Subject: 23-inch monitor for shared desks

Hello,

We equip offices where three or four people use the same desk in a day. Each resets the screen, and our present monitors wobble, creep down or slide about. Please design a 23-inch, 1920 x 1080 desktop monitor on an adjustable stand. We expect to sell 100,000 a year.

The height must change by at least 110 mm, with the head's lower edge no more than 60 mm above the desk at the lowest setting. The screen should tilt from 4 degrees forward to 15 back, swivel 45 degrees each way and turn to portrait. Raising or lowering it should take no more than 30 N. It must stay where it is left, and the foot must stay down while the screen is tilted. Count on 10,000 height changes.

The foot may cover 300 mm of desk width and 250 mm of depth. Staff carry these monitors between floors, so keep the whole under 6.5 kg. It must stay upright on a 10 degree slope in its worst position, and meet IEC 62368-1. The rooms are dry and heated.

It needs DisplayPort, DVI and VGA inputs, four USB ports, speakers, a headphone socket and a sensor that notices when the user has left. It runs on 100 to 240 V through a standard C14 inlet, with a switch that really cuts the mains.

Some buyers move the screen to their own arm, so the head needs the VESA 100 x 100 mm pattern with M4 threads. Nothing on the stand may spring up when they take the head off.

We press sheet steel and mould plastics for office equipment. Our largest press gives 250 tonnes, we have no welding line, and assembly is by hand with simple jigs. The factory cost should stay under 110 dollars, display included.

Regards,
Purchasing, office equipment

---

## Heights come from the portrait turn

A 23-inch module of 533 x 312 x 11 mm gives a head of 547 x 343 x 60 mm and about 3.1 kg. While it turns, its corner sweeps √(273.5² + 171.5²) = 323 mm, or 321 once it is rounded to 5 mm. With a foot 15 mm high, the head's centre must stand above 336 mm. I put it at 343.5, so the raised head is 515 mm high and its lower edge is at 172. Reaching 60 mm then needs 112 mm of travel. I take 130, which brings the edge down to 42 mm.

## Loads in the hand

- Lift: the head and what moves with it weigh about 37 N.
- Tilt: 30 N acts some 73 mm ahead of the hinge, which makes 2.2 N m.
- Foot: a monitor this light lifts its feet at an estimated 9.5 N (forward) or 11.5 N (back) on its top edge. This limits the tilt friction.

## Carrying the weight without fighting the user

| Question | Option | Result |
|---|---|---|
| Lift | friction alone | must hold 37 N, so raising takes 74 N: out |
| | gas spring | 130 mm stroke means about 310 mm extended, down across the cable opening: out |
| | constant-force strip spring | compact, even pull: chosen |
| Tilt | friction alone | 2.2 + 2.2 = 4.4 N m to tilt back, or 26 N at the top edge; the feet lift first: out |
| | torsion spring and light friction | chosen |
| Foot | 5 mm plate | 1.5 m of cut edge x 5 x 400 N/mm² = 3 MN, about 300 tonnes: out |
| | 2.5 mm plate, feet spread wide | about 150 tonnes and 0.8 kg lighter: chosen |
| Joints | three bought friction hinges | three special parts, against the cost aim: out |
| | one washer pattern under disc springs | chosen |

## Lift

A carriage runs on two bought ball slides in a pressed channel. The channel is 212 mm long: less two 1.5 mm tabs, two 2 mm pads and the 75 mm carriage, this leaves 130 mm.

The spring pulls 38 N. It has three leaves of 0.2 mm on a 22 mm bore. Each leaf bends to a strain of about 0.2/22 = 0.9%; a single 0.6 mm strip would reach 2.7% and tire early. I estimate 13,000 strokes. A nylon shoe pressed on the strip, and the coil rubbing in its acetal cradle, add an estimated 20 N of friction. Raising then takes 19 N and lowering 21 N.

With the head off, the spring would drive the carriage up. A 4 mm pin, pushed in from behind, blocks the lowered carriage. The tilt spring would likewise throw the empty mounting plate back, so the head must be tilted fully back, onto its stop, before it comes off.

## Three joints from one washer

Bronze washers of 24 mm are keyed on flats, so turning can't undo the lock nut. With greased faces at a friction coefficient of 0.15 and a mean radius of 9.15 mm:

- Tilt: 2 x 0.15 x 350 N x 9.15 mm = 0.96 N m.
- Pivot: 2 x 0.15 x 780 N x 9.15 mm = 2.1 N m.

The tilt spring stays within an estimated 0.45 N m of the head's moment, so 0.7 N m of friction holds it. The swivel turns on an acetal ring at about 1.5 N m. The feet grip with roughly 51 N x 0.5 x 0.1 m = 2.6 N m, so the foot stays still.

Without welding, the swivel and pivot stops are bent lugs in slots, and the tilt stops are noses on the carriage's ears. One stud pattern serves both swivel and pivot.

## A head that hangs from steel

Four M4 screws pass through the stand's plate and the rear cover into clinch nuts in a 1 mm steel chassis. The cover is only clamped between. The chassis also carries the power, video and USB boards and the earth stud.

Beside the panel, 6.9 mm less a 2.5 mm wall leaves 4.4 mm, too little for a 6.2 mm screw boss. The sides therefore hook together, and eight screws close the top and bottom. Foam strips press the panel's rim against the bezel, and two soft conductive gaskets lie between its back and the chassis.

The supply gives 12 V x 3.3 A = 40 W for a load of 29 W. Mains copper must keep 7 mm from low voltage, and a film lies under the board. The keys are touch pads behind the bezel, so its paint must be free of metal.

## Materials and processes at 100,000 a year

| Pieces | Material | Process and what it asks |
|---|---|---|
| Bezel, rear cover | PC-ABS V0 | moulded; even walls, draft, slides for the bezel's hooks; bezel painted |
| Base, column, tower and hinge covers | ABS | moulded; screw bosses cored; column and tower covers painted |
| Window, light pipe | PC | moulded, gated on the hidden flange |
| Cradle, glide ring; brake shoe | acetal; PA6 | moulded |
| Column | aluminium A380 | die cast, tapped, painted; 3 mm walls, ribbed |
| Carriage, channel, tilt bracket, swivel disc | steel S355 | progressive die, zinc; bend radius of one thickness, dies overbend for springback |
| Mounting plate | steel S355 | blanked, painted |
| Chassis shield, base plate | galvanised DX51D | pressed; blanked |
| Studs, tilt shaft, lock pin | steel C10C | cold headed and rolled, zinc |
| Friction washers | phosphor bronze | blanked, tumbled |
| Tilt and brake springs | spring steel | coiled, stress relieved |
| Film, sensor ring; pads; strips | PC; rubber; foam | steel-rule die, self-adhesive |
| Boards | FR4 | etched, machine placed |

Bought: panel, camera, speakers, slides, strip spring, disc springs, inlet, switch, sockets, feet, gaskets, grommets, the tilt shaft's collar and fasteners.

## Building it by hand

1. Stack the swivel on the base plate, set its nut, and add the base cover and column from above; screw these and stick on the feet from below.
2. Screw on the channel, then the column cover with its lock pin.
3. Fit the carriage, slides and strip spring, then the tower shell.
4. Stack the pivot. A jig holds it to the carriage and winds the tilt spring while the shaft goes in. Set the nut's friction and fit the hinge cover.
5. Fill the chassis and plug in its looms. Lay panel and chassis in the bezel, plug in the far ends and close the rear cover.
6. Screw the head to the mounting plate.

## Check against the brief

| Target | Verdict |
|---|---|
| 110 mm of height, lower edge at 60 mm or less | met: 130 mm, 42 mm |
| Tilt 4 forward, 15 back | met: 5 and 20 degrees |
| Swivel 45 degrees each way | met: 65 |
| Portrait | met only with the head fully raised and not tipped forward; the corner clears the foot by about 7.5 mm |
| 30 N to raise or lower | estimated 19 and 21 N; to be tested |
| Stays where left, foot stays down | to be tested; tilting takes up to 8 N forward and 9 N back, against 9.5 and 11.5 N facing ahead, so the nut is set by measured friction, 0.7 to 1.1 N m; swivelled about 60 degrees, the forward limit falls to an estimated 8.6 N, too near 8, so wider feet or a lower friction limit must be worked out |
| No wobble, no sliding about | sliding met: 9 N of push against 51 N x 0.5 = 25 N of grip; wobble not shown: the play of the slides and the bending of column and base plate have to be worked out, then tested |
| 10,000 height changes | estimated 13,000; to be tested |
| Foot 300 x 250 mm | met: 250 x 220 mm |
| 6.5 kg | met: design mass 5.23 kg; adding up the pieces gives about 5.6 kg |
| 10 degree slope | estimated 12.4 degrees; to be tested |
| IEC 62368-1 | to be tested |
| Inputs, USB, sound, presence sensor | each has its part or its opening in the chassis, with two double openings for the four USB ports; boards to be bench tested |
| 100 to 240 V, C14, mains switch | supply provided, to be bench tested; mains switch met: its two poles cut live and neutral together, since one that cut the live lead only would leave the power board live with a reversed wall plug |
| VESA 100, M4 | met: four M4 nuts at 100 x 100 mm |
| Nothing springs up | missed unless the user first lowers the head, pushes in the lock pin and tilts the head fully back; otherwise the carriage rises, or the tilt spring (2.3 N m against about 1 N m of friction) swings the plate back. An interlock must bar the mount screws until the carriage is pinned down and the tilt is on its back stop, and keep the pin in while the head is off; it has to be worked out, and adds parts and cost |
| 250 tonnes, no welding | met for the pressings, of which the shield takes the largest press: 4.75 m of cut edge x 1 x 400 N/mm² = 1.9 MN, about 190 tonnes; moulding the rear cover needs a machine of 500 tonnes or more: does the buyer have one, or may it be moulded outside? |
| 110 dollars | not costed, a priced parts list has to show it; shared washers and studs, pressed strip and catalogue slides serve it |

Weak spots still open:

- The tilt spring's wire reaches an estimated 1260 MPa, so it needs SH or DH grade, which bears 1290. That is too thin a margin on an estimate: stress and fatigue at its bends must be worked out, and the wire or coil changed if they fail.
- The tilt hinge is built on the stand, not as a unit of its own.
- The picture processor isn't chosen. The video board must be laid out again for it, and standby draw is unproved.
- Sharp inside corners in bezel and rear cover may crack at a knock; they need radii before the tools are cut.
- Some equal plugs are kept apart only by the length of their leads; they must get different keys or pole counts.

The interlock isn't in the model below yet, and I release nothing for production without it. Where the rear cover is moulded need only be settled before its tool is ordered.

design.py (build123d, millimetres) builds the pieces and their assembly, and ends with product, the parts list, where each made piece names the folder of its shop programs. Its other words: bodies: what moves as one, the first standing still; joins: how the copies of a body hold; joints: a tree, each at 0 in the pose drawn; after: joints that move first; holds_by: the pair that keeps a setting, or hand, or load; stops: copies that meet at the end of a range; springs: their two ends; cables: drawn only; order: each copy with the way it comes from, and how far; show: about six seconds of the product at work; yearly: how many are made in a year; spec: the ratings, loads, sizes and flows of such a product. Part 1 of 2:

FILE: design.py
"""23-inch office monitor on a stand that swivels, lifts, tilts and pivots."""
from math import copysign, cos, radians, sin, tan

from build123d import *


DRAFT, WALL, RIB = 1, 2.2, 1.2  # mouldings
BOSS, SMALL_BOSS = (6.2, 2.3), (4.6, 1.7)  # outside and pilot for 2.9 and 2.2 tapping screws
M3_CLEAR, M4_CLEAR, M5_CLEAR, WELL_D = 3.4, 4.5, 5.5, 7.4
LIFT, TILT_DOWN, TILT_UP, SWIVEL, PIVOT = 130, 5, 20, 65, 90

# Bezel, seen from behind; depths count from its face
HEAD_W, HEAD_H, HEAD_D, HEAD_R, HEIGHT = 547, 343, 60, 5, 515
BEZEL_D, BEZEL_WALL, LIP_H, SEAT_D = 10, 2.5, 1.5, 7.5
OPENING, SCREEN_Y = (514, 290, 1.5), 4
SENSOR_Y, SENSOR_D, RING_D, RING_T = 164, 8.5, 22, 0.3
LAMP_W, LAMP_Y, LAMP_SAG, LAMP_SLIT = 47, -166.4, 1.1, 1.3
WINDOW_FLANGE, PIPE_FLANGE = (18, 7, 2), (52, 7, 1)
CHIN_W, CHIN_DEPTH, CHIN_ANGLE = 140, 0.7, 14
GRILLE_X, GRILLE_H, GRILLE_SLOPE, GRILLE_COLUMNS, GRILLE_ROWS = 70, 6.5, 0.1, 41, 8
GRILLE_PITCH, ROW_PITCH, SOUND_HOLE, DIMPLE = 2.6, 2.1, 1.2, 1.1
PANEL = (533.2, 312, 11)
PANEL_BACK = BEZEL_WALL + PANEL[2]
FOAM, GASKET, FOAM_T, FOAM_GAP, FOAM_IN = (230, 8, 1), (100, 8, 1), 3, 2, 6  # behind the panel's rim and under the shield's feet
FOAM_PLACES = [Pos(x, side * (PANEL[1] / 2 - FOAM_IN)) for side in (-1, 1) for x in (-135, 135)] + [
    Rot(0, 0, turn) * Pos(0, PANEL[0] / 2 - FOAM_IN) for turn in (90, 270)]
CLAMP_D = PANEL_BACK + FOAM_GAP
CHIN_Y, SPEAKER_X, SPEAKER, SPEAKER_EARS, CONE_W = -160.5, 130, (54, 15, 15), 66, 36
KEYS_X, KEY_PITCH, PHONES_X, PHONES_EAR, PHONES_D = -222, 17, 206, 11, 6
STRIP_HOLES = [(-31, 0), (31, 0)]  # camera and lamp board
STRIP_SCREWS = [(x, y) for y in (SENSOR_Y, CHIN_Y) for x, _ in STRIP_HOLES] + [(PHONES_X + PHONES_EAR, CHIN_Y)]
SPEAKER_SCREWS = [(s * SPEAKER_X + e * SPEAKER_EARS / 2, CHIN_Y) for s in (-1, 1) for e in (-1, 1)]
CASE_SCREWS = [(x, y) for x in (-175, -60, 60, 175) for y in (-164, 164)]
HOOKS_Y, HOOK_W, HOOK_T, CATCH_D, BARB = (-140, -47, 47, 140), 10, 1.6, 19, 0.5
HOOK_NOSE, HOOK_PLAY, LEAD_IN = 3.6, 0.2, 0.6
RIBS_X, RIBS_Y = (-240, -80, 80, 240), (-110, 0, 110)  # round the panel

# Rear cover
RIM_D, BACK_D, HUMP_W, HUMP_H, HIP_R = 25, 57, 356, 152, 90
BAY_W, BAY_Y, BAY_D = 332, -65.5, 26
VENT, VENT_PITCH, VENTS, VENT_Y = (2.5, 36), 8, 38, 120
VESA = [(x, y) for x in (-50, 50) for y in (-50, 50)]  # VESA MIS-D 100 x 100, M4
VESA_BOSS, SPRUE_AT = 12, (0, -52)
LOCK_SLOT, LOCK_X, LOCK_Y = (7, 3, 0.5), 140, 35  # security lock slot 3 x 7

# Shield and boards, seen from the front; heights count from the shield's back
SHIELD_W, SHIELD_H, SHIELD_T, SHIELD_FOOT = 330, 124, 1, 14
SHIELD_D = BACK_D - WALL - CLAMP_D
LEAD_Z = SHIELD_D - 2.5
SHIELD_SCREWS, SHIELD_PEGS, PEG_D = [(-155, -35), (155, -35)], [(-140, -33), (140, -33)], 3  # in the rear cover
POST_H, PCB, THIN_PCB, FILM_T = 8, 1.6, 1, 0.5
BOARDS = {"power": (96, 86), "video": (144, 84), "usb": (76, 72), "key": (84, 14), "lamp": (70, 11)}
BOARD_AT = {"power": (-114, 16), "video": (8, -18.5), "usb": (123, -24.5)}
BOARD_HOLES = {name: [(i * (BOARDS[name][0] / 2 - 5), j * (BOARDS[name][1] / 2 - 5)) for i in (-1, 1) for j in (-1, 1)] for name in BOARD_AT}
POSTS = [(u + x, v + y) for name, (u, v) in BOARD_AT.items() for x, y in BOARD_HOLES[name]]
PORTS = {  # board, place along its edge, width and height of the opening or of a screwed socket's flange
    "DisplayPort": ("video", -51, 20, 8), "DVI-D": ("video", -17, 36.8, 10), "VGA": ("video", 23, 30.8, 12.5), "audio": ("video", 52, 13, 8),
    "USB-B": ("usb", -19, 14, 13), "USB-A 1": ("usb", 0, 16, 17), "USB-A 2": ("usb", 19, 16, 17)}
D_SHELLS = {"DVI-D": (23.2, 7.9, 32.8), "VGA": (15.6, 7.9, 25)}  # DVI 1.0 and DE-15: shell's mean width and height, span of the screws
JACK_D, JACK_PITCH, JACK_L, JACK_CLEAR = 2.85, 0.635, 6, 3.2  # jack screws 4-40 UNC
PORT_PEGS = [("DVI-D", 19, 2.1, 1.9), ("DVI-D", 30.7, 5.4, 2), ("VGA", 25, 4.9, 3.2)]  # span, distance from the edge, hole
PLUGS = {  # where the inner cables plug into each board
    "power": {"mains": (-41, -24), "dc": (41, 4), "usb": (41, -9), "backlight": (29, -37)},
    "video": {"dc": (-66, 17), "panel": (-15.5, 34), "camera": (18, 36), "keys": (29, 36), "lamp": (39, 36), "phones": (50, 36), "speakers": (66, 0)},
    "usb": {"usb": (-34, 20)}, "key": {"keys": (35, 0)}, "lamp": {"lamp": (0, 0)}}
NOTCH, NOTCHES_X = (48, 14, 4), {0: [-4], 180: [-70, 70]}  # cable ways in the top and bottom walls
FLAT_CABLE, FLAT_X = 31, BOARD_AT["video"][0] + PLUGS["video"]["panel"][0]  # 30 ways at 1.0 pitch
PANEL_PLUGS = {"panel": (-FLAT_X, 110), "backlight": (200, -110)}
MAINS_Z, INLET_X, INLET_HOLE = 15, -138, (27.4, 19.8, 1)  # IEC 60320 C14 snap-in inlet
INLET_PINS = {"neutral": (-7, 2), "earth": (0, -2), "live": (7, 2)}  # IEC 60320-1: from outside, earth uppermost, live is on the left
SWITCH_X, SWITCH_HOLE, EARTH = -92, (19.2, 12.9, 0.3), (-114, -36)

# Base and column; the swivel axis is the z axis
BASE_R, BASE_FLAT, BASE_Y, BASE_BLEND = 125, 95, -38, 35
BASE_GAP, BASE_RIM, BASE_H, BEVEL = 2, 7, 15, 57
FOOT_D, FOOT_H, FEET = 16, 3.5, [(s * x, BASE_Y + y) for s in (-1, 1) for x, y in ((57, -83), (111, 10), (55, 97))]
BASE_T, GLIDE_T, DISC_D, STOP_R = 2.5, 3.2, 68, 46
DISC_Z = FOOT_H + BASE_T + GLIDE_T
COLLAR_Z = DISC_Z + BASE_T
BASE_RIB_R, BASE_RIB_Y, BASE_WINDOWS = 82, -30, [(-82, 8), (82, 8)]
BASE_SCREWS = [(-45, -25), (45, -25)] + [(BASE_RIB_R * cos(radians(a)), BASE_RIB_Y + BASE_RIB_R * sin(radians(a))) for a in (55, 125, 225, 315)]
COLLAR_D, COLLAR_TOP, COLLAR_SLOPE, SWEEP_R, COLUMN_EDGE = 72, 28, 5, 40, 1.2
COLUMN_Y, COLUMN_D, SLOT_W, SLOT_L, SLOT_Z = 44, 12, 31, 75, 106
COLUMN_TOP, CAST_WALL, CAST_RIB, CAST_BOSS = 270, 3, 5.5, 10
COLLAR_SCREWS = [(x, y) for x in (-17, 17) for y in (-17, 17)]
CHANNEL_SCREWS = [(x, z) for x in (-21, 21) for z in (198, 258)]
NECK_SCREWS, NECK_COVER_Z, COVER_T = [(x, z) for x in (-25, 25) for z in (78, 236)], 34, 2.8

# Lift, seen from the front; heights count forward from the column's face
HEAD_Z = HEIGHT - HEAD_H / 2
TRACK_Z = HEAD_Z - LIFT / 2
CARRIAGE_T, CARRIAGE_W, CARRIAGE_L, CARRIAGE_GAP, SHELF_Y = 3, 40, 75, 5, 2
SLIDE_W, SLIDE_T, SLIDE_WEB, SLIDE_Z, RAIL_L, RUNNER_L = 20, 10, 4, 17, 200, 66
RAIL_HOLES, RUNNER_HOLES = (-82, 0, 82), (-27, 27)
CHANNEL_T, CHANNEL_D, STOP_PAD = 1.5, 28, (44, 14, 2)
CHANNEL_W = CARRIAGE_W + 2 * (SLIDE_T + CHANNEL_T)
CHANNEL_L = CARRIAGE_L + LIFT + 2 * (STOP_PAD[2] + CHANNEL_T)
COIL_R, COIL_BORE, STRIP_W, LEAVES, LEAF_T, TAIL_Y = 13, 22, 25, 3, 0.2, 24  # thin leaves, wound together, last longer than one strip
STRIP_T = LEAVES * LEAF_T
CRADLE, CRADLE_AT, CRADLE_CROWN, TROUGH, CRADLE_SCREWS = (31, 24, 2), (0, -2.5), 10.5, 8, [(-7, -3), (7, -3)]
SHOE, SHOE_STEM = (10, 1.5), (6.4, 7.5)  # diameter and height
BRAKE_WIRE, BRAKE_D, BRAKE_TURNS, BRAKE_FREE, BRAKE_L = 1, 6.3, 7.5, 18, 12.5
COIL_Y, COIL_Z = SHELF_Y - CRADLE_CROWN - COIL_R, CHANNEL_T + COIL_R
TOWER, TOWER_FRONT, EAR_SLOT = (78, 252, 8), 34, (188, 5)
TOWER_SCREWS, COVER_SCREWS = [(0, -112.5), (0, 112.5)], [(-21, 95), (21, 95)]
WEB_TOP = CARRIAGE_L / 2 - 1.5 * CARRIAGE_T
PIN_D, PIN_CLEAR, PIN_L, PIN_TIP, PIN_HEAD = 4, 4.3, 29, 1.6, (9, 2)  # the lock pin, drawn out
PIN_AT = (16, WEB_TOP - LIFT / 2 + PIN_D / 2 + 0.5)  # beside the strip, just above the lowered carriage
CLIP, PIN_CORD, CORD_SEAT = (7, 3.2, 0.6), 1.5, (6.5, 1.9)  # the pin's E-clip and O-ring
PIN_TRAVEL = COLUMN_D - CAST_WALL - CLIP[2]

# Tilt hinge and pivot
PLATE_T, EAR_REACH, WEB_REACH, NOSE, NOSE_R = 3, 49, 27, 16, 3
FRICTION_D, FRICTION_T, NECK_CLEAR, ARBOR_CLEAR, PLAY = 24, 2, 11, 14, 0.2
NECK, KEY_HOLE = (NECK_CLEAR - PLAY, 8), (NECK_CLEAR, 8.15)  # diameter and across the flats
# Outside, thickness and height as set of the disc springs of tilt, pivot and swivel
DISC_SPRING, PIVOT_SPRING, SWIVEL_SPRING = (16, 0.6, 0.78), (18, 0.8, 0.93), (16, 0.6, 0.72)
BRACKET_W, BRACKET_H, LEG_W, LUG_W = CARRIAGE_W + 2 * (FRICTION_T + PLATE_T), 64, 32, 20
STUD_HEAD, STUD_NECK, STUD_L, STUD_THREAD, MOUNT_W = (16, 2.4), 9.7, 22, 11, 116
WIRE, WIND_R, WIND_PITCH, WIND_TURNS, WIND_X, LEG_DIP, HOOK_DROP, HOOK_R = 3, 9.5, 3.35, 7, -10, 55, 16, 6
WIND_ANGLE, PRELOAD = 360 * WIND_TURNS + 90 + LEG_DIP, 85  # bedded on its arbor, it balances the head over the whole tilt
ARBOR, ARBOR_LEAD = (ARBOR_CLEAR - PLAY, 44), 1  # the tilt shaft's plain length and its chamfers
LEG_L = (WEB_REACH - (WIND_R + WIRE / 2) * sin(radians(LEG_DIP))) / cos(radians(LEG_DIP))
HOOK_TIP = Vector(-CARRIAGE_W / 2 - 1, WIND_R, -HOOK_DROP)
LEG_TIP = Vector(WIND_X + WIND_PITCH * WIND_ANGLE / 360, -LEG_L, WIND_R).rotate(Axis.X, LEG_DIP)
HOOD_W, HOOD_T, HOOD_SKIRT, HOOD_SCREWS = 92, 3.5, 14, [(-10, -17), (10, -17)]
TILT_Y = COLUMN_Y - EAR_REACH
MOUNT_Y = TILT_Y - WEB_REACH - 2 * PLATE_T - FRICTION_T
FACE_Y = MOUNT_Y - HEAD_D

CUT = Mode.SUBTRACT
ON_BASE, ON_EDGE = (Align.CENTER, Align.CENTER, Align.MIN), (Align.CENTER, Align.MIN)
FORWARD, BACKWARD, OVER = Rot(90, 0, 0), Rot(90, 180, 0), Rot(0, 180, 0)


class Pad(BasePartObject):
    """An extrusion from z0 to z1 that narrows by its draft angle; size is a diameter, or width, height and corner radius."""

    def __init__(self, size, z0, z1, angle=DRAFT, mode=Mode.ADD):
        with BuildPart() as pad:
            with BuildSketch():
                RectangleRounded(*size) if isinstance(size, tuple) else Circle(size / 2)
            extrude(amount=abs(z1 - z0))
            if angle:
                draft(pad.faces().filter_by(Plane.XY, reverse=True), Plane.XY, angle)
        super().__init__(Location((0, 0, z0), (180 * (z1 < z0), 0, 0)) * pad.part, mode=mode)


def inset(size, by):
    return size[0] - 2 * by, size[1] - 2 * by, size[2] - by


def bosses(places, root, top, size=BOSS):
    with Locations(places):
        Pad(size[0], root, top)
        Pad(size[1], top, root, 0.5, CUT)


def holes(places, d):
    with Locations(places):
        Circle(d / 2, mode=CUT)


def fold(sheet, turn, reach, width, t, height=0):
    """Bends a flange up from a sheet's underside, inside radius t, and gives the flange's outer face. Sizes are outside."""
    corner = sheet * Rot(0, 0, turn) * Pos(0, reach)
    axis = Plane(corner * Pos(0, -2 * t, 2 * t))
    revolve(corner * Pos(0, -2 * t, t / 2) * FORWARD * Face.make_rect(width, t), Axis(axis.origin, axis.x_dir), 90)
    if height:
        with BuildSketch(corner * FORWARD * Pos(0, 2 * t)) as flange:
            Rectangle(width, height - 2 * t, align=ON_EDGE)
            fillet(flange.vertices().group_by(Axis.Y)[-1], t)
        extrude(flange.sketch, t)
    return corner * FORWARD


def stop_slot(reach, t, first, last):
    """An arc for a bent lug to run in; its square ends are the stops."""
    SlotArc(Edge.make_circle(reach - t / 2 + 0.7, start_angle=first, end_angle=last), t + 3.5, mode=CUT)
    with PolarLocations(reach - t / 2, 2, first, 2 * (last - first)):
        RectangleRounded(t + 9, LUG_W, 1.5, mode=CUT)


def double_d(d, flats):
    with BuildSketch() as section:
        Circle(d / 2)
        Rectangle(flats, 2 * d, mode=Mode.INTERSECT)
    return section.sketch


def d_shell(width, height, radius):
    """The outline of a VGA or DVI shell, whose wide side is away from the board."""
    with BuildSketch() as outline:
        Trapezoid(width + height * tan(radians(10)), height, 80, rotation=180)
        fillet(outline.vertices(), radius)
    return outline.sketch


def lamp_arc(width):
    with BuildSketch() as arc:
        SlotArc(Edge.make_three_point_arc((-LAMP_W / 2, 0), (0, -LAMP_SAG), (LAMP_W / 2, 0)), width)
    return arc.sketch


def grille():
    """Staggered rows under a line that rises outward."""
    spots = [(GRILLE_PITCH * (column + row % 2 / 2), row) for column in range(GRILLE_COLUMNS) for row in range(GRILLE_ROWS)]
    spots = [(GRILLE_X + x, GRILLE_H + GRILLE_SLOPE * x - ROW_PITCH * row) for x, row in spots]
    return [(side * x, h - HEAD_H / 2) for x, h in spots if h > ROW_PITCH for side in (-1, 1)]


def phones_hole():
    return Pos(PHONES_X, -HEAD_H / 2, BEZEL_D) * FORWARD * Cylinder(PHONES_D / 2 + 0.2, 8, mode=Mode.PRIVATE)


def make_bezel():
    outline, arm = (HEAD_W, HEAD_H, HEAD_R), HEAD_W / 2 - WALL
    with BuildPart() as bezel:
        Pad(outline, BEZEL_D, 0)
        fillet(bezel.edges().group_by(Axis.Z)[0], 0.6)
        Pad(inset(outline, WALL / 2 + 0.2), BEZEL_D, BEZEL_D + LIP_H)
        Pad(inset(outline, BEZEL_WALL), BEZEL_D + LIP_H, BEZEL_WALL, mode=CUT)
        # Hooks at both sides, where the panel leaves no room for screws
        for side in (-1, 1):
            with Locations([(side * (arm - HOOK_T / 2), y) for y in HOOKS_Y]):
                Pad((HOOK_T, HOOK_W, 0.3), BEZEL_WALL, CATCH_D + HOOK_NOSE, 0.5)
            barb, ramp = [(-0.5, 0), (BARB, 0), (BARB, 3), (-0.5, 3)], [(2 * BARB, 0), (2 * BARB, 4), (-1.1, 4)]
            for profile, width, mode in ((barb, HOOK_W - 2, Mode.ADD), (ramp, HOOK_W + 2, CUT)):
                with BuildSketch(*[Plane.XZ.offset(y) for y in HOOKS_Y]):
                    Polygon([(side * (arm + x), CATCH_D + z) for x, z in profile[::side]], align=None)
                extrude(amount=width / 2, both=True, mode=mode)
            with Locations([(side * (PANEL[0] / 2 + 3), y) for y in RIBS_Y]):
                Pad((5, RIB, 0.3), BEZEL_WALL, BEZEL_D - 1, 0.5)
        for y, length, places in ((SCREEN_Y + PANEL[1] / 2 + 5.5, 10, RIBS_X), (SCREEN_Y - PANEL[1] / 2 - 9, 18, RIBS_X[1:])):
            with Locations([(x, y) for x in places]):
                Pad((RIB, length, 0.3), BEZEL_WALL, BEZEL_D - 1, 0.5)
        bosses(CASE_SCREWS, BEZEL_WALL, CLAMP_D)
        bosses(SPEAKER_SCREWS, BEZEL_WALL, BEZEL_D)
        bosses(STRIP_SCREWS, BEZEL_WALL - 0.6, SEAT_D, SMALL_BOSS)
        with Locations((0, SCREEN_Y)):
            Pad(OPENING, 0, BEZEL_WALL, 25, CUT)
        add(phones_hole(), mode=CUT)
        # The grille is open in front of each speaker's cone, and dimpled beside it
        sound = [(x, y) for x, y in grille() if abs(abs(x) - SPEAKER_X) < CONE_W / 2 and y > CHIN_Y - SPEAKER[1] / 2]
        with BuildSketch():
            with Locations(sound):
                Circle(SOUND_HOLE / 2)
            with Locations((0, SENSOR_Y)):
                Circle(SENSOR_D / 2)
            with Locations((0, LAMP_Y)):
                add(lamp_arc(LAMP_SLIT))
        extrude(amount=BEZEL_WALL, mode=CUT)
        with Locations([spot for spot in grille() if spot not in sound]):
            Pad(DIMPLE, 0, DIMPLE, 0, CUT)
        # Shallow facet under the lamp
        with BuildSketch(Pos(0, -HEAD_H / 2) * Rot(90 - CHIN_ANGLE, 0, 0)):
            with BuildLine():
                ThreePointArc((-CHIN_W / 2, 0), (0, CHIN_DEPTH), (CHIN_W / 2, 0))
                Polyline((CHIN_W / 2, 0), (0, -2), (-CHIN_W / 2, 0))
            make_face()
        extrude(amount=5, both=True, mode=CUT)
    return bezel.part


def cover_body(wall):
    with BuildPart() as body:
        for plane, whole, hump, mode in ((Plane.XZ, HEAD_W, HUMP_W, Mode.ADD), (Plane.YZ, HEAD_H, HUMP_H, Mode.INTERSECT)):
            foot = hump + (whole - hump) * BACK_D / (BACK_D - RIM_D)
            with BuildSketch(plane):
                Polygon((-foot / 2, -wall), (foot / 2, -wall), (hump / 2, BACK_D - wall), (-hump / 2, BACK_D - wall), align=None)
            extrude(amount=HEAD_W, both=True, mode=mode)
        fillet(body.edges().group_by(Axis.Z)[1], HIP_R)
        Pad(inset((HEAD_W, HEAD_H, HEAD_R), wall), BEZEL_D, HEAD_D, mode=Mode.INTERSECT)
        with Locations((0, BAY_Y - HEAD_H / 4)):
            Pad(inset((BAY_W, HEAD_H / 2, 5), -wall), BACK_D, BAY_D - wall, 3, CUT)
    return body.part


def cover_recesses():
    """Screw wells, and the windows that the bezel's hooks catch in."""
    with BuildPart() as recesses:
        with Locations([(x, y + copysign(0.6, y)) for x, y in CASE_SCREWS]):
            Pad((WELL_D, WELL_D + 1.2, 2), RIM_D + 6, CLAMP_D + WALL)
        with Locations([(side * HEAD_W / 2, y) for side in (-1, 1) for y in HOOKS_Y]):
            Pad((8, HOOK_W + 2, 1.2), RIM_D + 3, CATCH_D - HOOK_PLAY, 3)
    return recesses.part


def port_window():
    return Pos(0, BAY_Y) * Pad((BAY_W - 14, 8, 2), BEZEL_D, BACK_D - WALL, 2, Mode.PRIVATE)

def make_rear_cover():
    with BuildPart() as room:
        add(cover_body(WALL))
        with Locations([(x, y + copysign(3, y)) for x, y in CASE_SCREWS]):
            Pad((WELL_D + 3, WELL_D + 9, 3.5), RIM_D + 6, CLAMP_D, mode=CUT)
        # Ribs press on the foam that holds the panel against the bezel
        with Locations([(side * (HEAD_W / 2 - 8), y) for side in (-1, 1) for y in RIBS_Y]):
            Pad((18, RIB + 0.2, 0.4), RIM_D + 8, CLAMP_D, 0.5, CUT)
        with Locations([(x, side * (HEAD_H / 2 - 13)) for side in (-1, 1) for x in RIBS_X]):
            Pad((RIB + 0.2, 28, 0.4), RIM_D + 10, CLAMP_D, 0.5, CUT)
    with BuildPart() as cover:
        add(cover_body(0))
        add([room.part, cover_recesses(), port_window(), phones_hole()], mode=CUT)
        with BuildSketch(Plane.XY.offset(BEZEL_D)):
            RectangleRounded(*inset((HEAD_W, HEAD_H, HEAD_R), WALL / 2))
            RectangleRounded(*inset((HEAD_W, HEAD_H, HEAD_R), BEZEL_WALL + 0.3), mode=CUT)
        extrude(amount=LIP_H + 0.2, mode=CUT)
        Pad(inset((HEAD_W, HEAD_H, HEAD_R), WALL - LEAD_IN), BEZEL_D + LIP_H, PANEL_BACK, 30, CUT)  # leads the hooks in
        # The stand's plate clamps these bosses to the shield, which two tapered pegs locate
        with Locations(VESA):
            Pad(VESA_BOSS, BACK_D, HEAD_D, 3)
        with Locations(SHIELD_PEGS):
            Pad(PEG_D - PLAY, BACK_D - WALL, BACK_D - WALL - 4, 10)
        with Locations(SPRUE_AT):
            Pad(6, BACK_D, HEAD_D, 3)
        with BuildSketch():
            with GridLocations(VENT_PITCH, 2 * VENT_Y, VENTS, 2):
                SlotOverall(VENT[1], VENT[0], rotation=90)
            with Locations(CASE_SCREWS + SHIELD_SCREWS):
                Circle(M3_CLEAR / 2)
            with Locations(VESA):
                Circle(M4_CLEAR / 2)
            with Locations((-LOCK_X, LOCK_Y)):
                RectangleRounded(*LOCK_SLOT)
        extrude(amount=HEAD_D, mode=CUT)
    return cover.part


def make_sensor_window():
    with BuildPart() as window:
        Pad(WINDOW_FLANGE, 0, 1.2)
        Pad(SENSOR_D - 0.2, 0, -BEZEL_WALL)
        Pad(5, 1.2, -1, mode=CUT)
    return window.part


def make_sensor_ring():
    with BuildPart() as ring:
        Pad(RING_D, 0, RING_T, 0)
        Hole(SENSOR_D / 2)
        split(bisect_by=Plane.XZ.offset(SENSOR_Y - HEAD_H / 2 + 0.5))
    return ring.part


def make_light_pipe():
    with BuildPart() as pipe:
        with Locations((0, 1.5)):
            Pad(PIPE_FLANGE, 0, 1.5)
        extrude(lamp_arc(LAMP_SLIT - 0.2), BEZEL_WALL, dir=(0, 0, -1))
    return pipe.part


def make_shield():
    t = SHIELD_T
    with BuildPart() as shield:
        with BuildSketch() as back:
            Rectangle(SHIELD_W - 4 * t, SHIELD_H - 4 * t)
            chamfer(back.vertices(), t)
            holes(POSTS + SHIELD_SCREWS, 4.2)
            holes(VESA, 5.4)
            holes(SHIELD_PEGS, PEG_D)
            holes([EARTH], 4)
            with Locations((LOCK_X, LOCK_Y)):
                RectangleRounded(*inset(LOCK_SLOT, -0.3), mode=CUT)
        extrude(amount=t)
        for turn in (0, 90, 180, 270):
            length, across = (SHIELD_H, SHIELD_W) if turn % 180 else (SHIELD_W, SHIELD_H)
            wall = fold(Location(), turn, across / 2, length - 6 * t, t)
            with BuildSketch(wall) as side:
                with Locations((0, 2 * t)):
                    RectangleRounded(length - 2.6 * t, SHIELD_D - (4 if turn % 180 else 2) * t, t, align=ON_EDGE)
                for x in NOTCHES_X.get(turn, ()):
                    with Locations((x, SHIELD_D)):
                        RectangleRounded(*NOTCH, mode=CUT)
                if turn == 180:
                    for port, (board, x, w, h) in PORTS.items():
                        with Locations((-BOARD_AT[board][0] - x, POST_H + PCB + h / 2)):
                            if port in D_SHELLS:
                                width, height, span = D_SHELLS[port]
                                add(d_shell(width + 2.6, height + 2.2, 3), mode=CUT)
                                holes([(-span / 2, 0), (span / 2, 0)], JACK_CLEAR)
                            else:
                                with Locations((0, -0.6)):
                                    RectangleRounded(w, h, 0.5, mode=CUT)
                    for x, size in ((INLET_X, INLET_HOLE), (SWITCH_X, SWITCH_HOLE)):
                        with Locations((-x, MAINS_Z)):
                            RectangleRounded(*size, mode=CUT)
                else:
                    with Locations((0, 17)), GridLocations(9, 8, length // 9 - 2, 3):
                        Circle(2.4, mode=CUT)
            extrude(amount=t)
            if turn % 180:
                fold(wall * Pos(0, 0, t) * OVER, 0, SHIELD_D, length - 16, t, SHIELD_FOOT)
    return shield.part


def plate(size, t, places=(), d=0):
    with BuildPart() as flat:
        Pad(size, 0, t, 0)
        if places:
            with Locations(places):
                Hole(d / 2)
    return flat.part


def ring(outside, bore, t):
    return plate(outside, t, [(0, 0)], bore)


def make_power_board():
    return plate((*BOARDS["power"], 2), PCB, BOARD_HOLES["power"], 3.2)


def make_video_board():
    with BuildPart() as board:
        add(plate((*BOARDS["video"], 2), PCB, BOARD_HOLES["video"], 3.2))
        for port, span, back, d in PORT_PEGS:
            with Locations((PORTS[port][1], back - BOARDS["video"][1] / 2)), GridLocations(span, 0, 2, 1):
                Hole(d / 2)
    return board.part


def make_usb_board():
    return plate((*BOARDS["usb"], 2), PCB, BOARD_HOLES["usb"], 3.2)


def make_key_board():
    return plate((*BOARDS["key"], 2), THIN_PCB)


def make_lamp_board():
    return plate((*BOARDS["lamp"], 2), THIN_PCB, STRIP_HOLES, 2.7)


def make_insulating_film():
    return plate((*BOARDS["power"], 2), FILM_T, BOARD_HOLES["power"], 4.6)


def make_foam_strip():
    return plate(FOAM, FOAM_T)


def make_mounting_plate():
    with BuildPart() as mount:
        with BuildSketch() as outline:
            Rectangle(MOUNT_W, MOUNT_W)
            with PolarLocations(MOUNT_W, 4):
                Circle(70, mode=CUT)
            fillet(outline.vertices(), 8)
            add(double_d(*KEY_HOLE), mode=CUT)
            holes(VESA, M4_CLEAR)
            stop_slot(BRACKET_H / 2, PLATE_T, 270 - PIVOT, 270)
        extrude(amount=PLATE_T)
    return mount.part


def keyed_shank():
    """A round journal with two flats, then M8. The flats key a plate and the friction washers, so that turning can't undo the nut."""
    with BuildPart() as shank:
        extrude(double_d(*NECK), STUD_NECK)
        Pad(7.2, 0, STUD_L, 0)
        Pad(8, STUD_L - STUD_THREAD, STUD_L, 0)
    return shank.part


def make_stud():
    with BuildPart() as stud:
        Pad(STUD_HEAD[0], 0, -STUD_HEAD[1], 0)
        chamfer(stud.edges().sort_by(Axis.Z)[0], 0.5)
        add(keyed_shank())
    return stud.part


def make_tilt_shaft():
    """Keyed in the right ear, where its nut clamps the bracket's leg between two washers. The left leg floats on its plain end."""
    with BuildPart() as shaft:
        Pad(ARBOR[0], 0, -ARBOR[1], 0)
        chamfer(shaft.edges().filter_by(GeomType.CIRCLE), ARBOR_LEAD)
        add(keyed_shank())
    return shaft.part


def make_friction_washer():
    with BuildPart() as washer:
        Pad(FRICTION_D, 0, FRICTION_T, 0)
        extrude(double_d(*KEY_HOLE), FRICTION_T, mode=CUT)
    return washer.part


def bracket_pressing():
    t, axis = PLATE_T, WEB_REACH + PLATE_T
    with BuildPart() as bracket:
        add(plate((BRACKET_W - 4 * t, BRACKET_H - 4 * t, 2), t, [(0, 0)], NECK_CLEAR))
        for turn, bore in ((90, NECK_CLEAR), (270, ARBOR_CLEAR)):
            with BuildSketch(fold(Location(), turn, BRACKET_W / 2, LEG_W, t)) as leg:
                with Locations((0, 2 * t)):
                    Trapezoid(LEG_W, axis + FRICTION_D / 2 - 2 * t, 83, align=ON_EDGE)
                fillet(leg.vertices().group_by(Axis.Y)[-1], FRICTION_D / 2)
                holes([(0, axis)], bore)
            extrude(amount=t)
        fold(Pos(0, 0, t) * OVER, 180, BRACKET_H / 2, LUG_W, t, 2 * t + FRICTION_T + 2)
        fold(Location(), 0, BRACKET_H / 2, 30, t, 19)
    return bracket.part


HOOD_THREADS = [Pos(x, BRACKET_H / 2, WEB_REACH + PLATE_T + y) * FORWARD for x, y in HOOD_SCREWS]


def make_tilt_bracket():
    with BuildPart() as bracket:
        add(bracket_pressing())
        with Locations(HOOD_THREADS):
            Hole(1.5, PLATE_T)
    return bracket.part


def make_tilt_spring():
    """Hooked in an ear of the carriage, it presses the bracket's web below the shaft; the head's weight winds it tighter."""
    with BuildPart() as spring:
        with BuildLine() as hook:
            FilletPolyline(HOOK_TIP, (WIND_X, WIND_R, -HOOK_DROP), (WIND_X, WIND_R, 0), radius=HOOK_R)
        helix = Plane.YZ.offset(WIND_X) * Edge.make_helix(WIND_PITCH, LEG_TIP.X - WIND_X, WIND_R)
        leg = Edge.make_line(helix @ 1, LEG_TIP)
        coil = Edge.make_spline([helix @ (k / 90) for k in range(91)], [(0, 0, 1), leg % 0], scale=False)
        for path in (hook.wire(), coil, leg):
            with BuildSketch(Plane(path @ 0, z_dir=path % 0)):
                Circle(WIRE / 2)
            sweep(path=path, is_frenet=path is coil)
    return spring.part


def hood_body(wall):
    with BuildPart() as body:
        with BuildSketch(Plane.XZ) as arch:
            with Locations((0, -HOOD_SKIRT)):
                Trapezoid(HOOD_W - 2 * wall, HOOD_SKIRT + BRACKET_H / 2 + HOOD_T - wall, 88, align=ON_EDGE)
            fillet(arch.vertices().group_by(Axis.Y)[-1], 16 - wall)
        extrude(amount=40, both=True)
    return body.part


def make_hinge_cover():
    top = BRACKET_H / 2 + HOOD_T + 1
    # Two webs prop the cheeks on the bracket's legs
    with BuildPart() as room:
        add(hood_body(HOOD_T))
        with Locations([(side * (BRACKET_W / 2 + 15.4), -20) for side in (-1, 1)]):
            Pad((30, 2, 0.6), BRACKET_H / 2, -HOOD_SKIRT, 0.5, CUT)
    with BuildPart() as hood:
        with BuildSketch(Plane.YZ):
            Polygon((-29, -HOOD_SKIRT), (12.5, -HOOD_SKIRT), (12, 0), (12 - top * tan(radians(TILT_UP)), top), (-28, top), align=None)
        extrude(amount=HOOD_W, both=True)
        add(hood_body(0), mode=Mode.INTERSECT)
        add(room.part, mode=CUT)
        with Locations(HOOD_SCREWS):
            Hole(M3_CLEAR / 2)
    return hood.part


def make_carriage():
    t, axis = CARRIAGE_T, EAR_REACH - CARRIAGE_GAP
    web_l = WEB_TOP - SHELF_Y - 2 * t
    web = Pos(0, SHELF_Y + 2 * t + web_l / 2)
    # The two noses of each ear meet the bracket's web at the ends of the tilt
    low, high = (Vector(0, axis) + Vector(x, WEB_REACH - NOSE_R).rotate(Axis.Z, a) for x, a in ((-NOSE, TILT_DOWN), (NOSE, -TILT_UP)))
    with BuildPart() as carriage:
        with BuildSketch(fold(web, 90, CARRIAGE_W / 2, web_l, t) * Pos(-web.position.Y, 0)):
            Polygon((low.X, 4 * t), (high.X, 4 * t), high, low, align=None)
            offset(amount=NOSE_R)
            with Locations((0, 2 * t)):
                RectangleRounded(CARRIAGE_L, CHANNEL_D - CARRIAGE_GAP - 2 * t, t, align=ON_EDGE)
            with Locations((0, axis)):
                add(double_d(*KEY_HOLE), mode=CUT)
            SlotCenterPoint((-2 * HOOK_DROP, axis - WIND_R + 0.15), (-HOOK_DROP, axis - WIND_R + 0.15), WIRE + 0.3, mode=CUT)
            holes([(y, SLIDE_Z - CARRIAGE_GAP) for y in RUNNER_HOLES], M3_CLEAR)
        extrude(amount=t)
        mirror(about=Plane.YZ)
        with Locations(Pos(-CARRIAGE_W / 2, 0, axis) * Rot(0, -90, 0)):
            Hole(ARBOR_CLEAR / 2, t)
        with BuildSketch():
            with Locations(web):
                Rectangle(CARRIAGE_W - 4 * t, web_l)
            holes([(0, TAIL_Y)], 9)
        extrude(amount=t)
        shelf = fold(Location(), 180, -SHELF_Y, 26, t, 19)
        with Locations([shelf * Pos(x, COIL_Z - CARRIAGE_GAP - y) for x, y in CRADLE_SCREWS]):
            Hole(M3_CLEAR / 2, t)
    return carriage.part


BRAKE = Pos(0, COIL_R - STRIP_T, -CRADLE_CROWN / 2) * FORWARD  # the shoe's face in the cradle


def brake_bore():
    return BRAKE * Pad(SHOE_STEM[0] + 0.5, 0, SHOE_STEM[1] + BRAKE_L, 0.5, Mode.PRIVATE)


def make_cradle():
    """The spring's coil turns in the trough, between cheeks and behind a deep lip; the bore guides the brake shoe."""
    coil = Pos(0, 0, -CRADLE_CROWN - COIL_R) * Rot(0, 90, 0)
    with BuildPart() as pocket:
        with Locations(CRADLE_AT):
            Pad((CRADLE[0] - 4, CRADLE[1] - 3, 1), 0, WALL - CRADLE_CROWN - TROUGH)
        with Locations(coil):
            Cylinder(COIL_R + WALL, CRADLE[0], mode=CUT)
        with Locations(CRADLE_SCREWS):
            Pad(BOSS[0], -CRADLE_CROWN, 0, mode=CUT)
        with Locations((0, 3.5)):
            Pad((SHOE[0], 2 * COIL_R, 1), -CRADLE_CROWN - 4, 0, mode=CUT)
    with BuildPart() as trough:
        Pad((STRIP_W + 1.5, 2 * COIL_R, 1), -CRADLE_CROWN - COIL_R, 0)
        with Locations(coil):
            Cylinder(COIL_R, CRADLE[0], mode=Mode.INTERSECT)
    with BuildPart() as cradle:
        with Locations(CRADLE_AT):
            Pad(CRADLE, 0, -CRADLE_CROWN - TROUGH)
        add([pocket.part, trough.part], mode=CUT)
        with Locations(CRADLE_SCREWS):
            Pad(BOSS[1], 0, WALL - CRADLE_CROWN, 0.5, CUT)
        add(brake_bore(), mode=CUT)
    return cradle.part


def make_brake_shoe():
    """It rubs on the lift spring's strip, which lies still on the channel."""
    with BuildPart() as shoe:
        Pad(SHOE[0], 0, SHOE[1])
        Pad(SHOE_STEM[0], SHOE[1], SHOE_STEM[1], 0.5)
        Pad(2.5, SHOE_STEM[1], SHOE[1], mode=CUT)
    return shoe.part


def make_brake_spring():
    return ring(BRAKE_D, BRAKE_D - 2 * BRAKE_WIRE, BRAKE_L)


def make_channel():
    t = CHANNEL_T
    with BuildPart() as channel:
        with BuildSketch():
            RectangleRounded(CHANNEL_W - 4 * t, CHANNEL_L - 4 * t, 1)
            holes([(x, z - TRACK_Z) for x, z in CHANNEL_SCREWS], M5_CLEAR)
            holes(COVER_SCREWS, M3_CLEAR)
            holes([(0, LIFT / 2 + TAIL_Y)], 5.4)
            holes([PIN_AT], PIN_CLEAR)
        extrude(amount=t)
        for turn in (0, 180):
            fold(Location(), turn, CHANNEL_L / 2, STOP_PAD[0] + 2, t, CHANNEL_D - 2)
            side = fold(Location(), turn + 90, CHANNEL_W / 2, RAIL_L - 16, t, CHANNEL_D)
            with Locations([side * Pos(y, SLIDE_Z) for y in RAIL_HOLES]):
                Hole(M3_CLEAR / 2, t)
    return channel.part


def make_stop_pad():
    return plate((*STOP_PAD[:2], 1), STOP_PAD[2])


def make_lock_pin():
    """Pushed in from behind, it holds the carriage down for shipping, or while the head is off. An O-ring keeps it in or out."""
    with BuildPart() as pin:
        Pad(PIN_D, PIN_TIP, PIN_TIP - PIN_L, 0)
        Pad(PIN_HEAD[0], PIN_TIP - PIN_L, PIN_TIP - PIN_L - PIN_HEAD[1], 0)
        rims = pin.edges().sort_by(Axis.Z)
        chamfer([rims[0], rims[-1]], 0.5)
        with Locations((0, 0, -COLUMN_D)):
            add(ring(*CLIP[:2], CLIP[2] + 0.05), mode=CUT)
    return pin.part


def pin_bore():
    with BuildPart(Plane.XZ.offset(-COLUMN_Y)) as bore:
        with Locations((PIN_AT[0], TRACK_Z + PIN_AT[1])):
            Pad(CORD_SEAT[0], 0, -CORD_SEAT[1], 2)
            Pad(PIN_D + 0.8, 0, -CAST_WALL, 2)
    return bore.part


def behind(depth):
    """All that lies more than depth behind the column's swept face."""
    y, rise = COLUMN_Y + depth, tan(radians(COLLAR_SLOPE))
    z = COLLAR_TOP - depth / cos(radians(COLLAR_SLOPE))
    with BuildPart() as body:
        with BuildSketch(Plane.YZ) as side:
            Polygon((-COLLAR_D, z - COLLAR_D * rise), (-COLLAR_D, -50), (100, -50), (100, HEIGHT), (y, HEIGHT), (y, z + y * rise), align=None)
            fillet(side.vertices().sort_by_distance((y, z))[0], SWEEP_R + depth)
        extrude(amount=COLLAR_D, both=True)
    return body.part


def cable_slot():
    return Pos(0, COLUMN_Y, SLOT_Z) * BACKWARD * Pad((SLOT_W, SLOT_L, SLOT_W / 2 - 0.1), -1, COLUMN_D + WALL, 2, Mode.PRIVATE)

def column_casting():
    face, radius = Pos(0, COLUMN_Y) * BACKWARD, COLLAR_D / 2
    with BuildPart() as pocket:
        with Locations(face * Pos(0, COLUMN_TOP / 2)):
            Pad((COLLAR_D - 2 - 2 * CAST_WALL, COLUMN_TOP - 2 * CAST_WALL, 3), COLUMN_D, -COLUMN_Y / 2, 2)
        add(behind(CAST_WALL), mode=Mode.INTERSECT)
        Pad(COLLAR_D, 0, COLUMN_TOP, 0, CUT)
        with Locations(face * Pos(0, SLOT_Z)):
            Pad(inset((SLOT_W, SLOT_L, SLOT_W / 2 - 0.1), -3), 0, COLUMN_D, 2, CUT)
        # Two ribs carry the slot's rim round the sweep to the collar
        with Locations(face * Pos(0, SLOT_Z - 58)), GridLocations(SLOT_W - 3, 0, 2, 1):
            Pad((CAST_RIB, 60, 1.5), -COLUMN_Y / 2, COLUMN_D, 1.5, CUT)
        with Locations([face * Pos(0, z) for x, z in CHANNEL_SCREWS + NECK_SCREWS if x > 0]):
            Pad((COLLAR_D, CAST_WALL, 1), 0, COLUMN_D - 1, 2, CUT)
        for places, d in ((CHANNEL_SCREWS, CAST_BOSS + 1), (NECK_SCREWS, 8)):
            with Locations(face), Locations(places):
                Pad(d, 0, COLUMN_D, 2, CUT)
        fillet(pocket.edges().filter_by_position(Axis.Y, 0, COLUMN_Y + COLUMN_D - 1.5), 0.8)
    with BuildPart() as hollow:
        Pad(COLLAR_D - 6, COLLAR_Z, SLOT_Z / 2, 2)
        add(behind(CAST_WALL), mode=Mode.INTERSECT)
        Pad(13.5, COLLAR_Z, FOOT_H + STUD_L + 0.5, 2)
        with Locations(COLLAR_SCREWS):
            Pad(CAST_BOSS + 1.5, COLLAR_TOP + 4, COLLAR_Z, 2, CUT)
        with PolarLocations(radius - 6, 4, 45):
            Pad((10, CAST_WALL + 1, 1.5), COLLAR_TOP + 8, COLLAR_Z + 1, 2, CUT)
    with BuildPart() as column:
        with BuildSketch(Plane.XY.offset(COLLAR_Z)):
            with BuildLine():
                nose = CenterArc((0, 0), radius, 180 - DRAFT, 180 + 2 * DRAFT)
                Polyline(nose @ 1, nose @ 1 + nose % 1 * COLLAR_D, nose @ 0 - nose % 0 * COLLAR_D, nose @ 0)
            make_face()
        extrude(amount=COLUMN_TOP)
        add(behind(0), mode=Mode.INTERSECT)
        fillet(column.edges().sort_by_distance((0, -radius, COLLAR_TOP))[0], COLUMN_EDGE)
        split(bisect_by=Plane(Pos(0, COLUMN_Y, COLUMN_TOP) * Rot(-2, 0, 0)), keep=Keep.BOTTOM)
        with BuildPart(mode=CUT):
            add(behind(COLUMN_D))
            Pad(COLLAR_D, 0, COLUMN_TOP, 0, CUT)
        add([pocket.part, hollow.part, cable_slot(), pin_bore()], mode=CUT)
        with Locations(face * Pos(0, TRACK_Z + TOWER_SCREWS[0][1])):
            Pad(9, CAST_WALL, 0, 3, CUT)
        with Locations(face), Locations(CHANNEL_SCREWS):
            Pad(3.8, COLUMN_D, 2, 2, CUT)
        for x, y in COLLAR_SCREWS:
            with Locations((x, y, COLLAR_Z)):
                Pad(3.8, 0, 12.5 if y > 0 else 10, 1.5, CUT)
    return column.part


TAPPED = [  # the column's threads: mouth, size, pitch, depth of thread and of drill
    *[(Pos(x, y, COLLAR_Z), 5, 0.8, 9.5, 11) for x, y in COLLAR_SCREWS],
    *[(Pos(x, COLUMN_Y, z) * BACKWARD, 5, 0.8, COLUMN_D + 2, COLUMN_D + 4) for x, z in CHANNEL_SCREWS],
    *[(Pos(x, COLUMN_Y + COLUMN_D, z) * FORWARD, 3, 0.5, 7, 8.5) for x, z in NECK_SCREWS]]


def make_column():
    with BuildPart() as column:
        add(column_casting())
        for mouth, d, pitch, thread, depth in TAPPED:
            with Locations(mouth):
                Pad(d - pitch, 0, depth, 0, CUT)
                Pad(d, 0, thread, 0, CUT)
    return column.part


def tower_body(wall):
    with BuildPart() as body:
        Pad(inset(TOWER, wall), -COLUMN_D, TOWER_FRONT - wall, 2)
        fillet(body.edges().group_by(Axis.Z)[-1], 5 - wall)
    return body.part


def tower_notch():
    return Pos(0, -TOWER[1] / 2) * Pad((COLLAR_D - 0.5, 12, 1), -COLUMN_D, 0.3, mode=Mode.PRIVATE)


def make_tower_shell():
    with BuildPart() as shell:
        add(tower_body(0))
        add([tower_body(WALL), tower_notch()], mode=CUT)
        with Locations(TOWER_SCREWS):
            Pad(WELL_D + 4, TOWER_FRONT - WALL / 2, 0)
            Pad(WELL_D + 1, TOWER_FRONT, WALL, mode=CUT)
            Hole(M3_CLEAR / 2)
        with BuildSketch():
            with GridLocations(CARRIAGE_W - CARRIAGE_T, 0, 2, 1):
                SlotOverall(*EAR_SLOT, rotation=90)
        extrude(amount=TOWER_FRONT, mode=CUT)
    return shell.part


def make_column_cover():
    with BuildPart() as cover:
        with BuildSketch(Plane.XZ):
            with Locations((0, TRACK_Z)):
                RectangleRounded(*TOWER)
            with Locations((0, NECK_COVER_Z)):
                RectangleRounded(COLLAR_D - 2.5, TRACK_Z, 3, align=ON_EDGE)
            with Locations((0, SLOT_Z)):
                SlotOverall(SLOT_L, SLOT_W, rotation=90, mode=CUT)
            holes(NECK_SCREWS, M3_CLEAR)
            holes([(PIN_AT[0], TRACK_Z + PIN_AT[1])], PIN_CLEAR + PLAY)
        extrude(amount=-COLLAR_D)
        add(behind(COLUMN_D), mode=Mode.INTERSECT)
        add(behind(COLUMN_D + COVER_T), mode=CUT)
        with Locations(Pos(0, COLUMN_Y, TRACK_Z) * FORWARD):
            bosses(TOWER_SCREWS + COVER_SCREWS, -COLUMN_D, 0)
            # Two ribs stiffen it and centre the tower shell
            with Locations((0, 32)), GridLocations(TOWER[0] - 2 * WALL - RIB - 0.6, 0, 2, 1):
                Pad((RIB, 160, 0.4), -COLUMN_D, 4 - COLUMN_D)
    return cover.part


def make_swivel_disc():
    """Drawn upside down; its lug runs in the base plate's slot."""
    with BuildPart() as disc:
        with BuildSketch():
            Circle(DISC_D / 2)
            Rectangle(LUG_W, STOP_R - 2 * BASE_T, align=ON_EDGE)
            holes([(0, 0)], NECK_CLEAR)
            holes(COLLAR_SCREWS, M5_CLEAR)
        extrude(amount=BASE_T)
        fold(Location(), 0, STOP_R, LUG_W, BASE_T, COLLAR_Z - FOOT_H + 1)
    return disc.part


def make_glide_ring():
    """The heads of the collar screws take it round with the column."""
    with BuildPart() as glide:
        Pad(DISC_D, 0, GLIDE_T)
        Pad(NECK_CLEAR + 1, GLIDE_T, 0, mode=CUT)
        with Locations(COLLAR_SCREWS):
            Pad(10.2, GLIDE_T, 0, mode=CUT)
    return glide.part


def base_outline(by):
    with BuildSketch() as outline:
        with Locations((0, BASE_Y)):
            Circle(BASE_R - by)
        split(bisect_by=Plane.ZX.offset(BASE_Y - BASE_FLAT + by))
        fillet(outline.vertices().group_by(Axis.Y)[0], BASE_BLEND - by)
    return outline.sketch


def base_body(wall):
    with BuildPart() as body:
        with BuildSketch(Plane.XY.offset(BASE_GAP)):
            add(base_outline(wall))
        extrude(amount=BASE_RIM - BASE_GAP - wall / 2, taper=DRAFT)
        extrude(body.faces().sort_by(Axis.Z)[-1], BASE_H - BASE_RIM - wall / 2, taper=BEVEL)
        fillet([edge for level in body.edges().group_by(Axis.Z)[2::2] for edge in level], 3 - wall)
    return body.part


def make_base_cover():
    seat = FOOT_H + BASE_T
    with BuildPart() as cover:
        add(base_body(0))
        add(base_body(WALL), mode=CUT)
        with Locations((0, BASE_RIB_Y)):
            Pad(2 * BASE_RIB_R + RIB, BASE_H - WALL, seat, 0.5)
            Pad(2 * BASE_RIB_R - 1, seat, BASE_H - WALL, 0.5, CUT)
        bosses(BASE_SCREWS, BASE_H - WALL + 0.8, seat)
        Pad(COLLAR_D + 1.6, seat, BASE_H, 0, CUT)
    return cover.part


def make_base_plate():
    with BuildPart() as base:
        with BuildSketch():
            add(base_outline(WALL + 1))
            add(double_d(*KEY_HOLE), mode=CUT)
            stop_slot(STOP_R, BASE_T, 90 - SWIVEL, 90 + SWIVEL)
            holes(BASE_SCREWS, M3_CLEAR)
            holes(COLLAR_SCREWS, 11)
            holes(BASE_WINDOWS, 40)
        extrude(amount=BASE_T)
    return base.part


# Bought parts, drawn by their outsides
def screw(d, length, head_d, head_h):
    with BuildPart() as part:
        Pad(head_d, 0, head_h, 0)
        fillet(part.edges().sort_by(Axis.Z)[-1], 0.6 * head_h)
        Pad(d, 0, -length, 0)
    return part.part


def hexagon(flats, height, bore=0, collar=0, shank=0):
    with BuildPart() as part:
        with BuildSketch():
            RegularPolygon(flats / 2, 6, major_radius=False)
        extrude(amount=height)
        if collar:
            Pad(flats - 1, height, height + collar, 20)
        Pad(bore, 0, -shank, 0) if shank else Hole(bore / 2)
    return part.part


def clinch_nut(d, shank, body, height):
    with BuildPart() as nut:
        Pad(body, 0, height, 0)
        Pad(shank, 0, -0.9, 0)
        Hole(d / 2)
    return nut.part


def make_pin_clip():
    with BuildPart() as clip:
        add(ring(*CLIP))
        Box(CLIP[0], 0.9 * CLIP[1], CLIP[2], align=(Align.MIN, *ON_EDGE), mode=CUT)
    return clip.part


def make_foot():
    with BuildPart() as foot:
        Pad(FOOT_D, 0, -FOOT_H, 18)
    return foot.part


def make_disc_spring(outside, t, height):
    with BuildPart() as spring:
        with BuildSketch(Plane.XZ):
            Polygon((4.1, height - t), (outside / 2, 0), (outside / 2, t), (4.1, height), align=None)
        revolve()
    return spring.part


def make_lift_spring():
    with BuildPart() as spring:
        with BuildSketch(Plane.YZ):
            Circle(COIL_R)
            Circle(COIL_BORE / 2, mode=CUT)
            with Locations((0, -COIL_R)):
                Rectangle(TAIL_Y - COIL_Y + 8, STRIP_T, align=Align.MIN)
        extrude(amount=STRIP_W / 2, both=True)
        with Locations((0, TAIL_Y - COIL_Y)):
            Hole(M4_CLEAR / 2)
    return spring.part


def make_slide_rail():
    with BuildPart() as rail:
        add(plate((SLIDE_W, RAIL_L, 1), SLIDE_T - 1, [(0, y) for y in RAIL_HOLES], 3))
        Pad((SLIDE_W - 4, 2 * RAIL_L, 1), SLIDE_WEB, SLIDE_T - 2.5, 0, CUT)
        Pad((SLIDE_W - 7, 2 * RAIL_L, 1), SLIDE_WEB, SLIDE_T, 0, CUT)
    return rail.part


def make_slide_runner():
    with BuildPart() as runner:
        Pad((SLIDE_W - 4.1, RUNNER_L, 1), SLIDE_WEB + 0.05, SLIDE_T - 2.55, 0)
        Pad((SLIDE_W - 8, RUNNER_L, 1), SLIDE_WEB + 1, SLIDE_T, 0)
        with Locations([(0, y) for y in RUNNER_HOLES]):
            Hole(1.5)
    return runner.part


def make_panel():
    with BuildPart() as panel:
        Box(*PANEL, align=ON_BASE)
        Pad((OPENING[0], OPENING[1] + 1, 1), 0, 0.5, 0, CUT)
        for at, width in zip(PANEL_PLUGS.values(), (FLAT_CABLE + 9, 20)):
            with Locations(at):
                Pad((width, 6, 0.5), PANEL[2], PANEL[2] + 3, 0)
    return panel.part


def make_camera():
    with BuildPart() as camera:
        add(plate((70, 7, 1), THIN_PCB, STRIP_HOLES, 2.4))
        Pad((6.5, 6.5, 0.5), 0, -2.5, 0)
        Pad(4.5, 0, -4, 0)
    return camera.part


def make_speaker():
    with BuildPart() as speaker:
        add(plate((SPEAKER_EARS + 8, 9, 4), 3, [(-SPEAKER_EARS / 2, 0), (SPEAKER_EARS / 2, 0)], 3.2))
        Pad((*SPEAKER[:2], 2), -7, SPEAKER[2] - 7, 0)
        Pad((CONE_W, 12, 5.5), -7, -5, 45, CUT)
    return speaker.part


def make_headphone_socket():
    with BuildPart() as socket:
        Box(10, 15, 7)
        with Locations((PHONES_EAR - 3, 0, SEAT_D - BEZEL_D)):
            add(plate((12, 6, 1), THIN_PCB, [(3, 0)], 2.4))
        with Locations(FORWARD):
            Pad(PHONES_D, 0, HEAD_H / 2 + CHIN_Y, 0)
            Pad(3.6, -5, HEAD_H / 2 + CHIN_Y, 0, CUT)  # 3.5 mm stereo plug
    return socket.part


def make_video_socket(port):
    width, height, span = D_SHELLS[port]
    with BuildPart() as socket:
        Pad((*PORTS[port][2:], 0.5), 0, -9.5, 0)
        extrude(d_shell(width, height, 2), 6)
        with GridLocations(span, 0, 2, 1):
            Hole(JACK_D / 2)
    return socket.part


def make_jack_screw():
    with BuildPart() as post:
        add(hexagon(5, 4.8, JACK_D, shank=JACK_L))
        Pad(JACK_D, 1, 5, 0, CUT)
    return post.part


def make_inlet():
    """IEC 60320 C14."""
    with BuildPart() as inlet:
        Pad((30.5, 22.5, 2), 0, 2.5, 0)
        Pad(inset(INLET_HOLE, 0.1), 0, -15, 0)
        Pad((10, INLET_HOLE[1] + 1, 0.9), -SHIELD_T, -5, 10)
        Pad((24.4, 16.4, 2), 2.5, -13.5, 0, CUT)
        with Locations(*INLET_PINS.values()):
            Pad((2, 4, 0.3), -1, -22, 0)
    return inlet.part


def make_grommet():
    with BuildPart() as grommet:
        Pad(inset(NOTCH, -2.5), -1.2, SHIELD_T + 1.2, 0)
        Pad(inset(NOTCH, -3), 0, SHIELD_T, 0, CUT)
        Pad(NOTCH, 0, SHIELD_T, 0)
        Pad(inset(NOTCH, 1.2), -2, 3, 0, CUT)
        split(bisect_by=Plane.XZ)
    return grommet.part


def make_switch():
    with BuildPart() as switch:
        Pad((21, 15, 0.5), 0, 2, 0)
        with BuildSketch(Plane.XZ):
            Polygon((-8.3, 2), (8.3, 2), (8.3, 5.1), (-8.3, 3.1), align=None)
        extrude(amount=5, both=True)
        Pad((19, 12.7, 0.3), 0, -11, 0)
        with GridLocations(7, 8, 2, 2):  # live pole in front, neutral behind
            Pad((0.8, 2.8, 0.1), -11, -17, 0)
    return switch.part


def stack(seat, spring):
    """The places of three disc springs in series, and of the nut on them."""
    return [seat, seat * Pos(0, 0, 2 * spring[2]) * OVER, seat * Pos(0, 0, 2 * spring[2]), seat * Pos(0, 0, 3 * spring[2])]


head = Pos(0, FACE_Y, HEAD_Z) * BACKWARD
chassis = Pos(0, FACE_Y + BACK_D - WALL, HEAD_Z) * FORWARD
panel_back = head * Pos(0, SCREEN_Y, PANEL_BACK + 2)
speaker_tags = head * Pos(0, CHIN_Y + SPEAKER[1] / 2, BEZEL_D + 6) * Rot(-90, 0, 0)
pivot = Pos(0, MOUNT_Y, HEAD_Z) * BACKWARD
hinge = Pos(0, TILT_Y, HEAD_Z)
shoulder = hinge * Rot(0, 90, 0) * Pos(0, 0, CARRIAGE_W / 2 - CARRIAGE_T)
slider = Pos(0, COLUMN_Y, HEAD_Z) * FORWARD
track = Pos(0, COLUMN_Y, TRACK_Z) * FORWARD
shelf = slider * Pos(0, SHELF_Y, COIL_Z) * Rot(-90, 0, 0)
rails = [track * Pos(side * (CHANNEL_W / 2 - CHANNEL_T), 0, SLIDE_Z) * Rot(0, -90 * side, 0) for side in (-1, 1)]
lock = track * Pos(*PIN_AT)
washers = [Pos(0, 0, PLATE_T), Pos(0, 0, 2 * PLATE_T + FRICTION_T)]
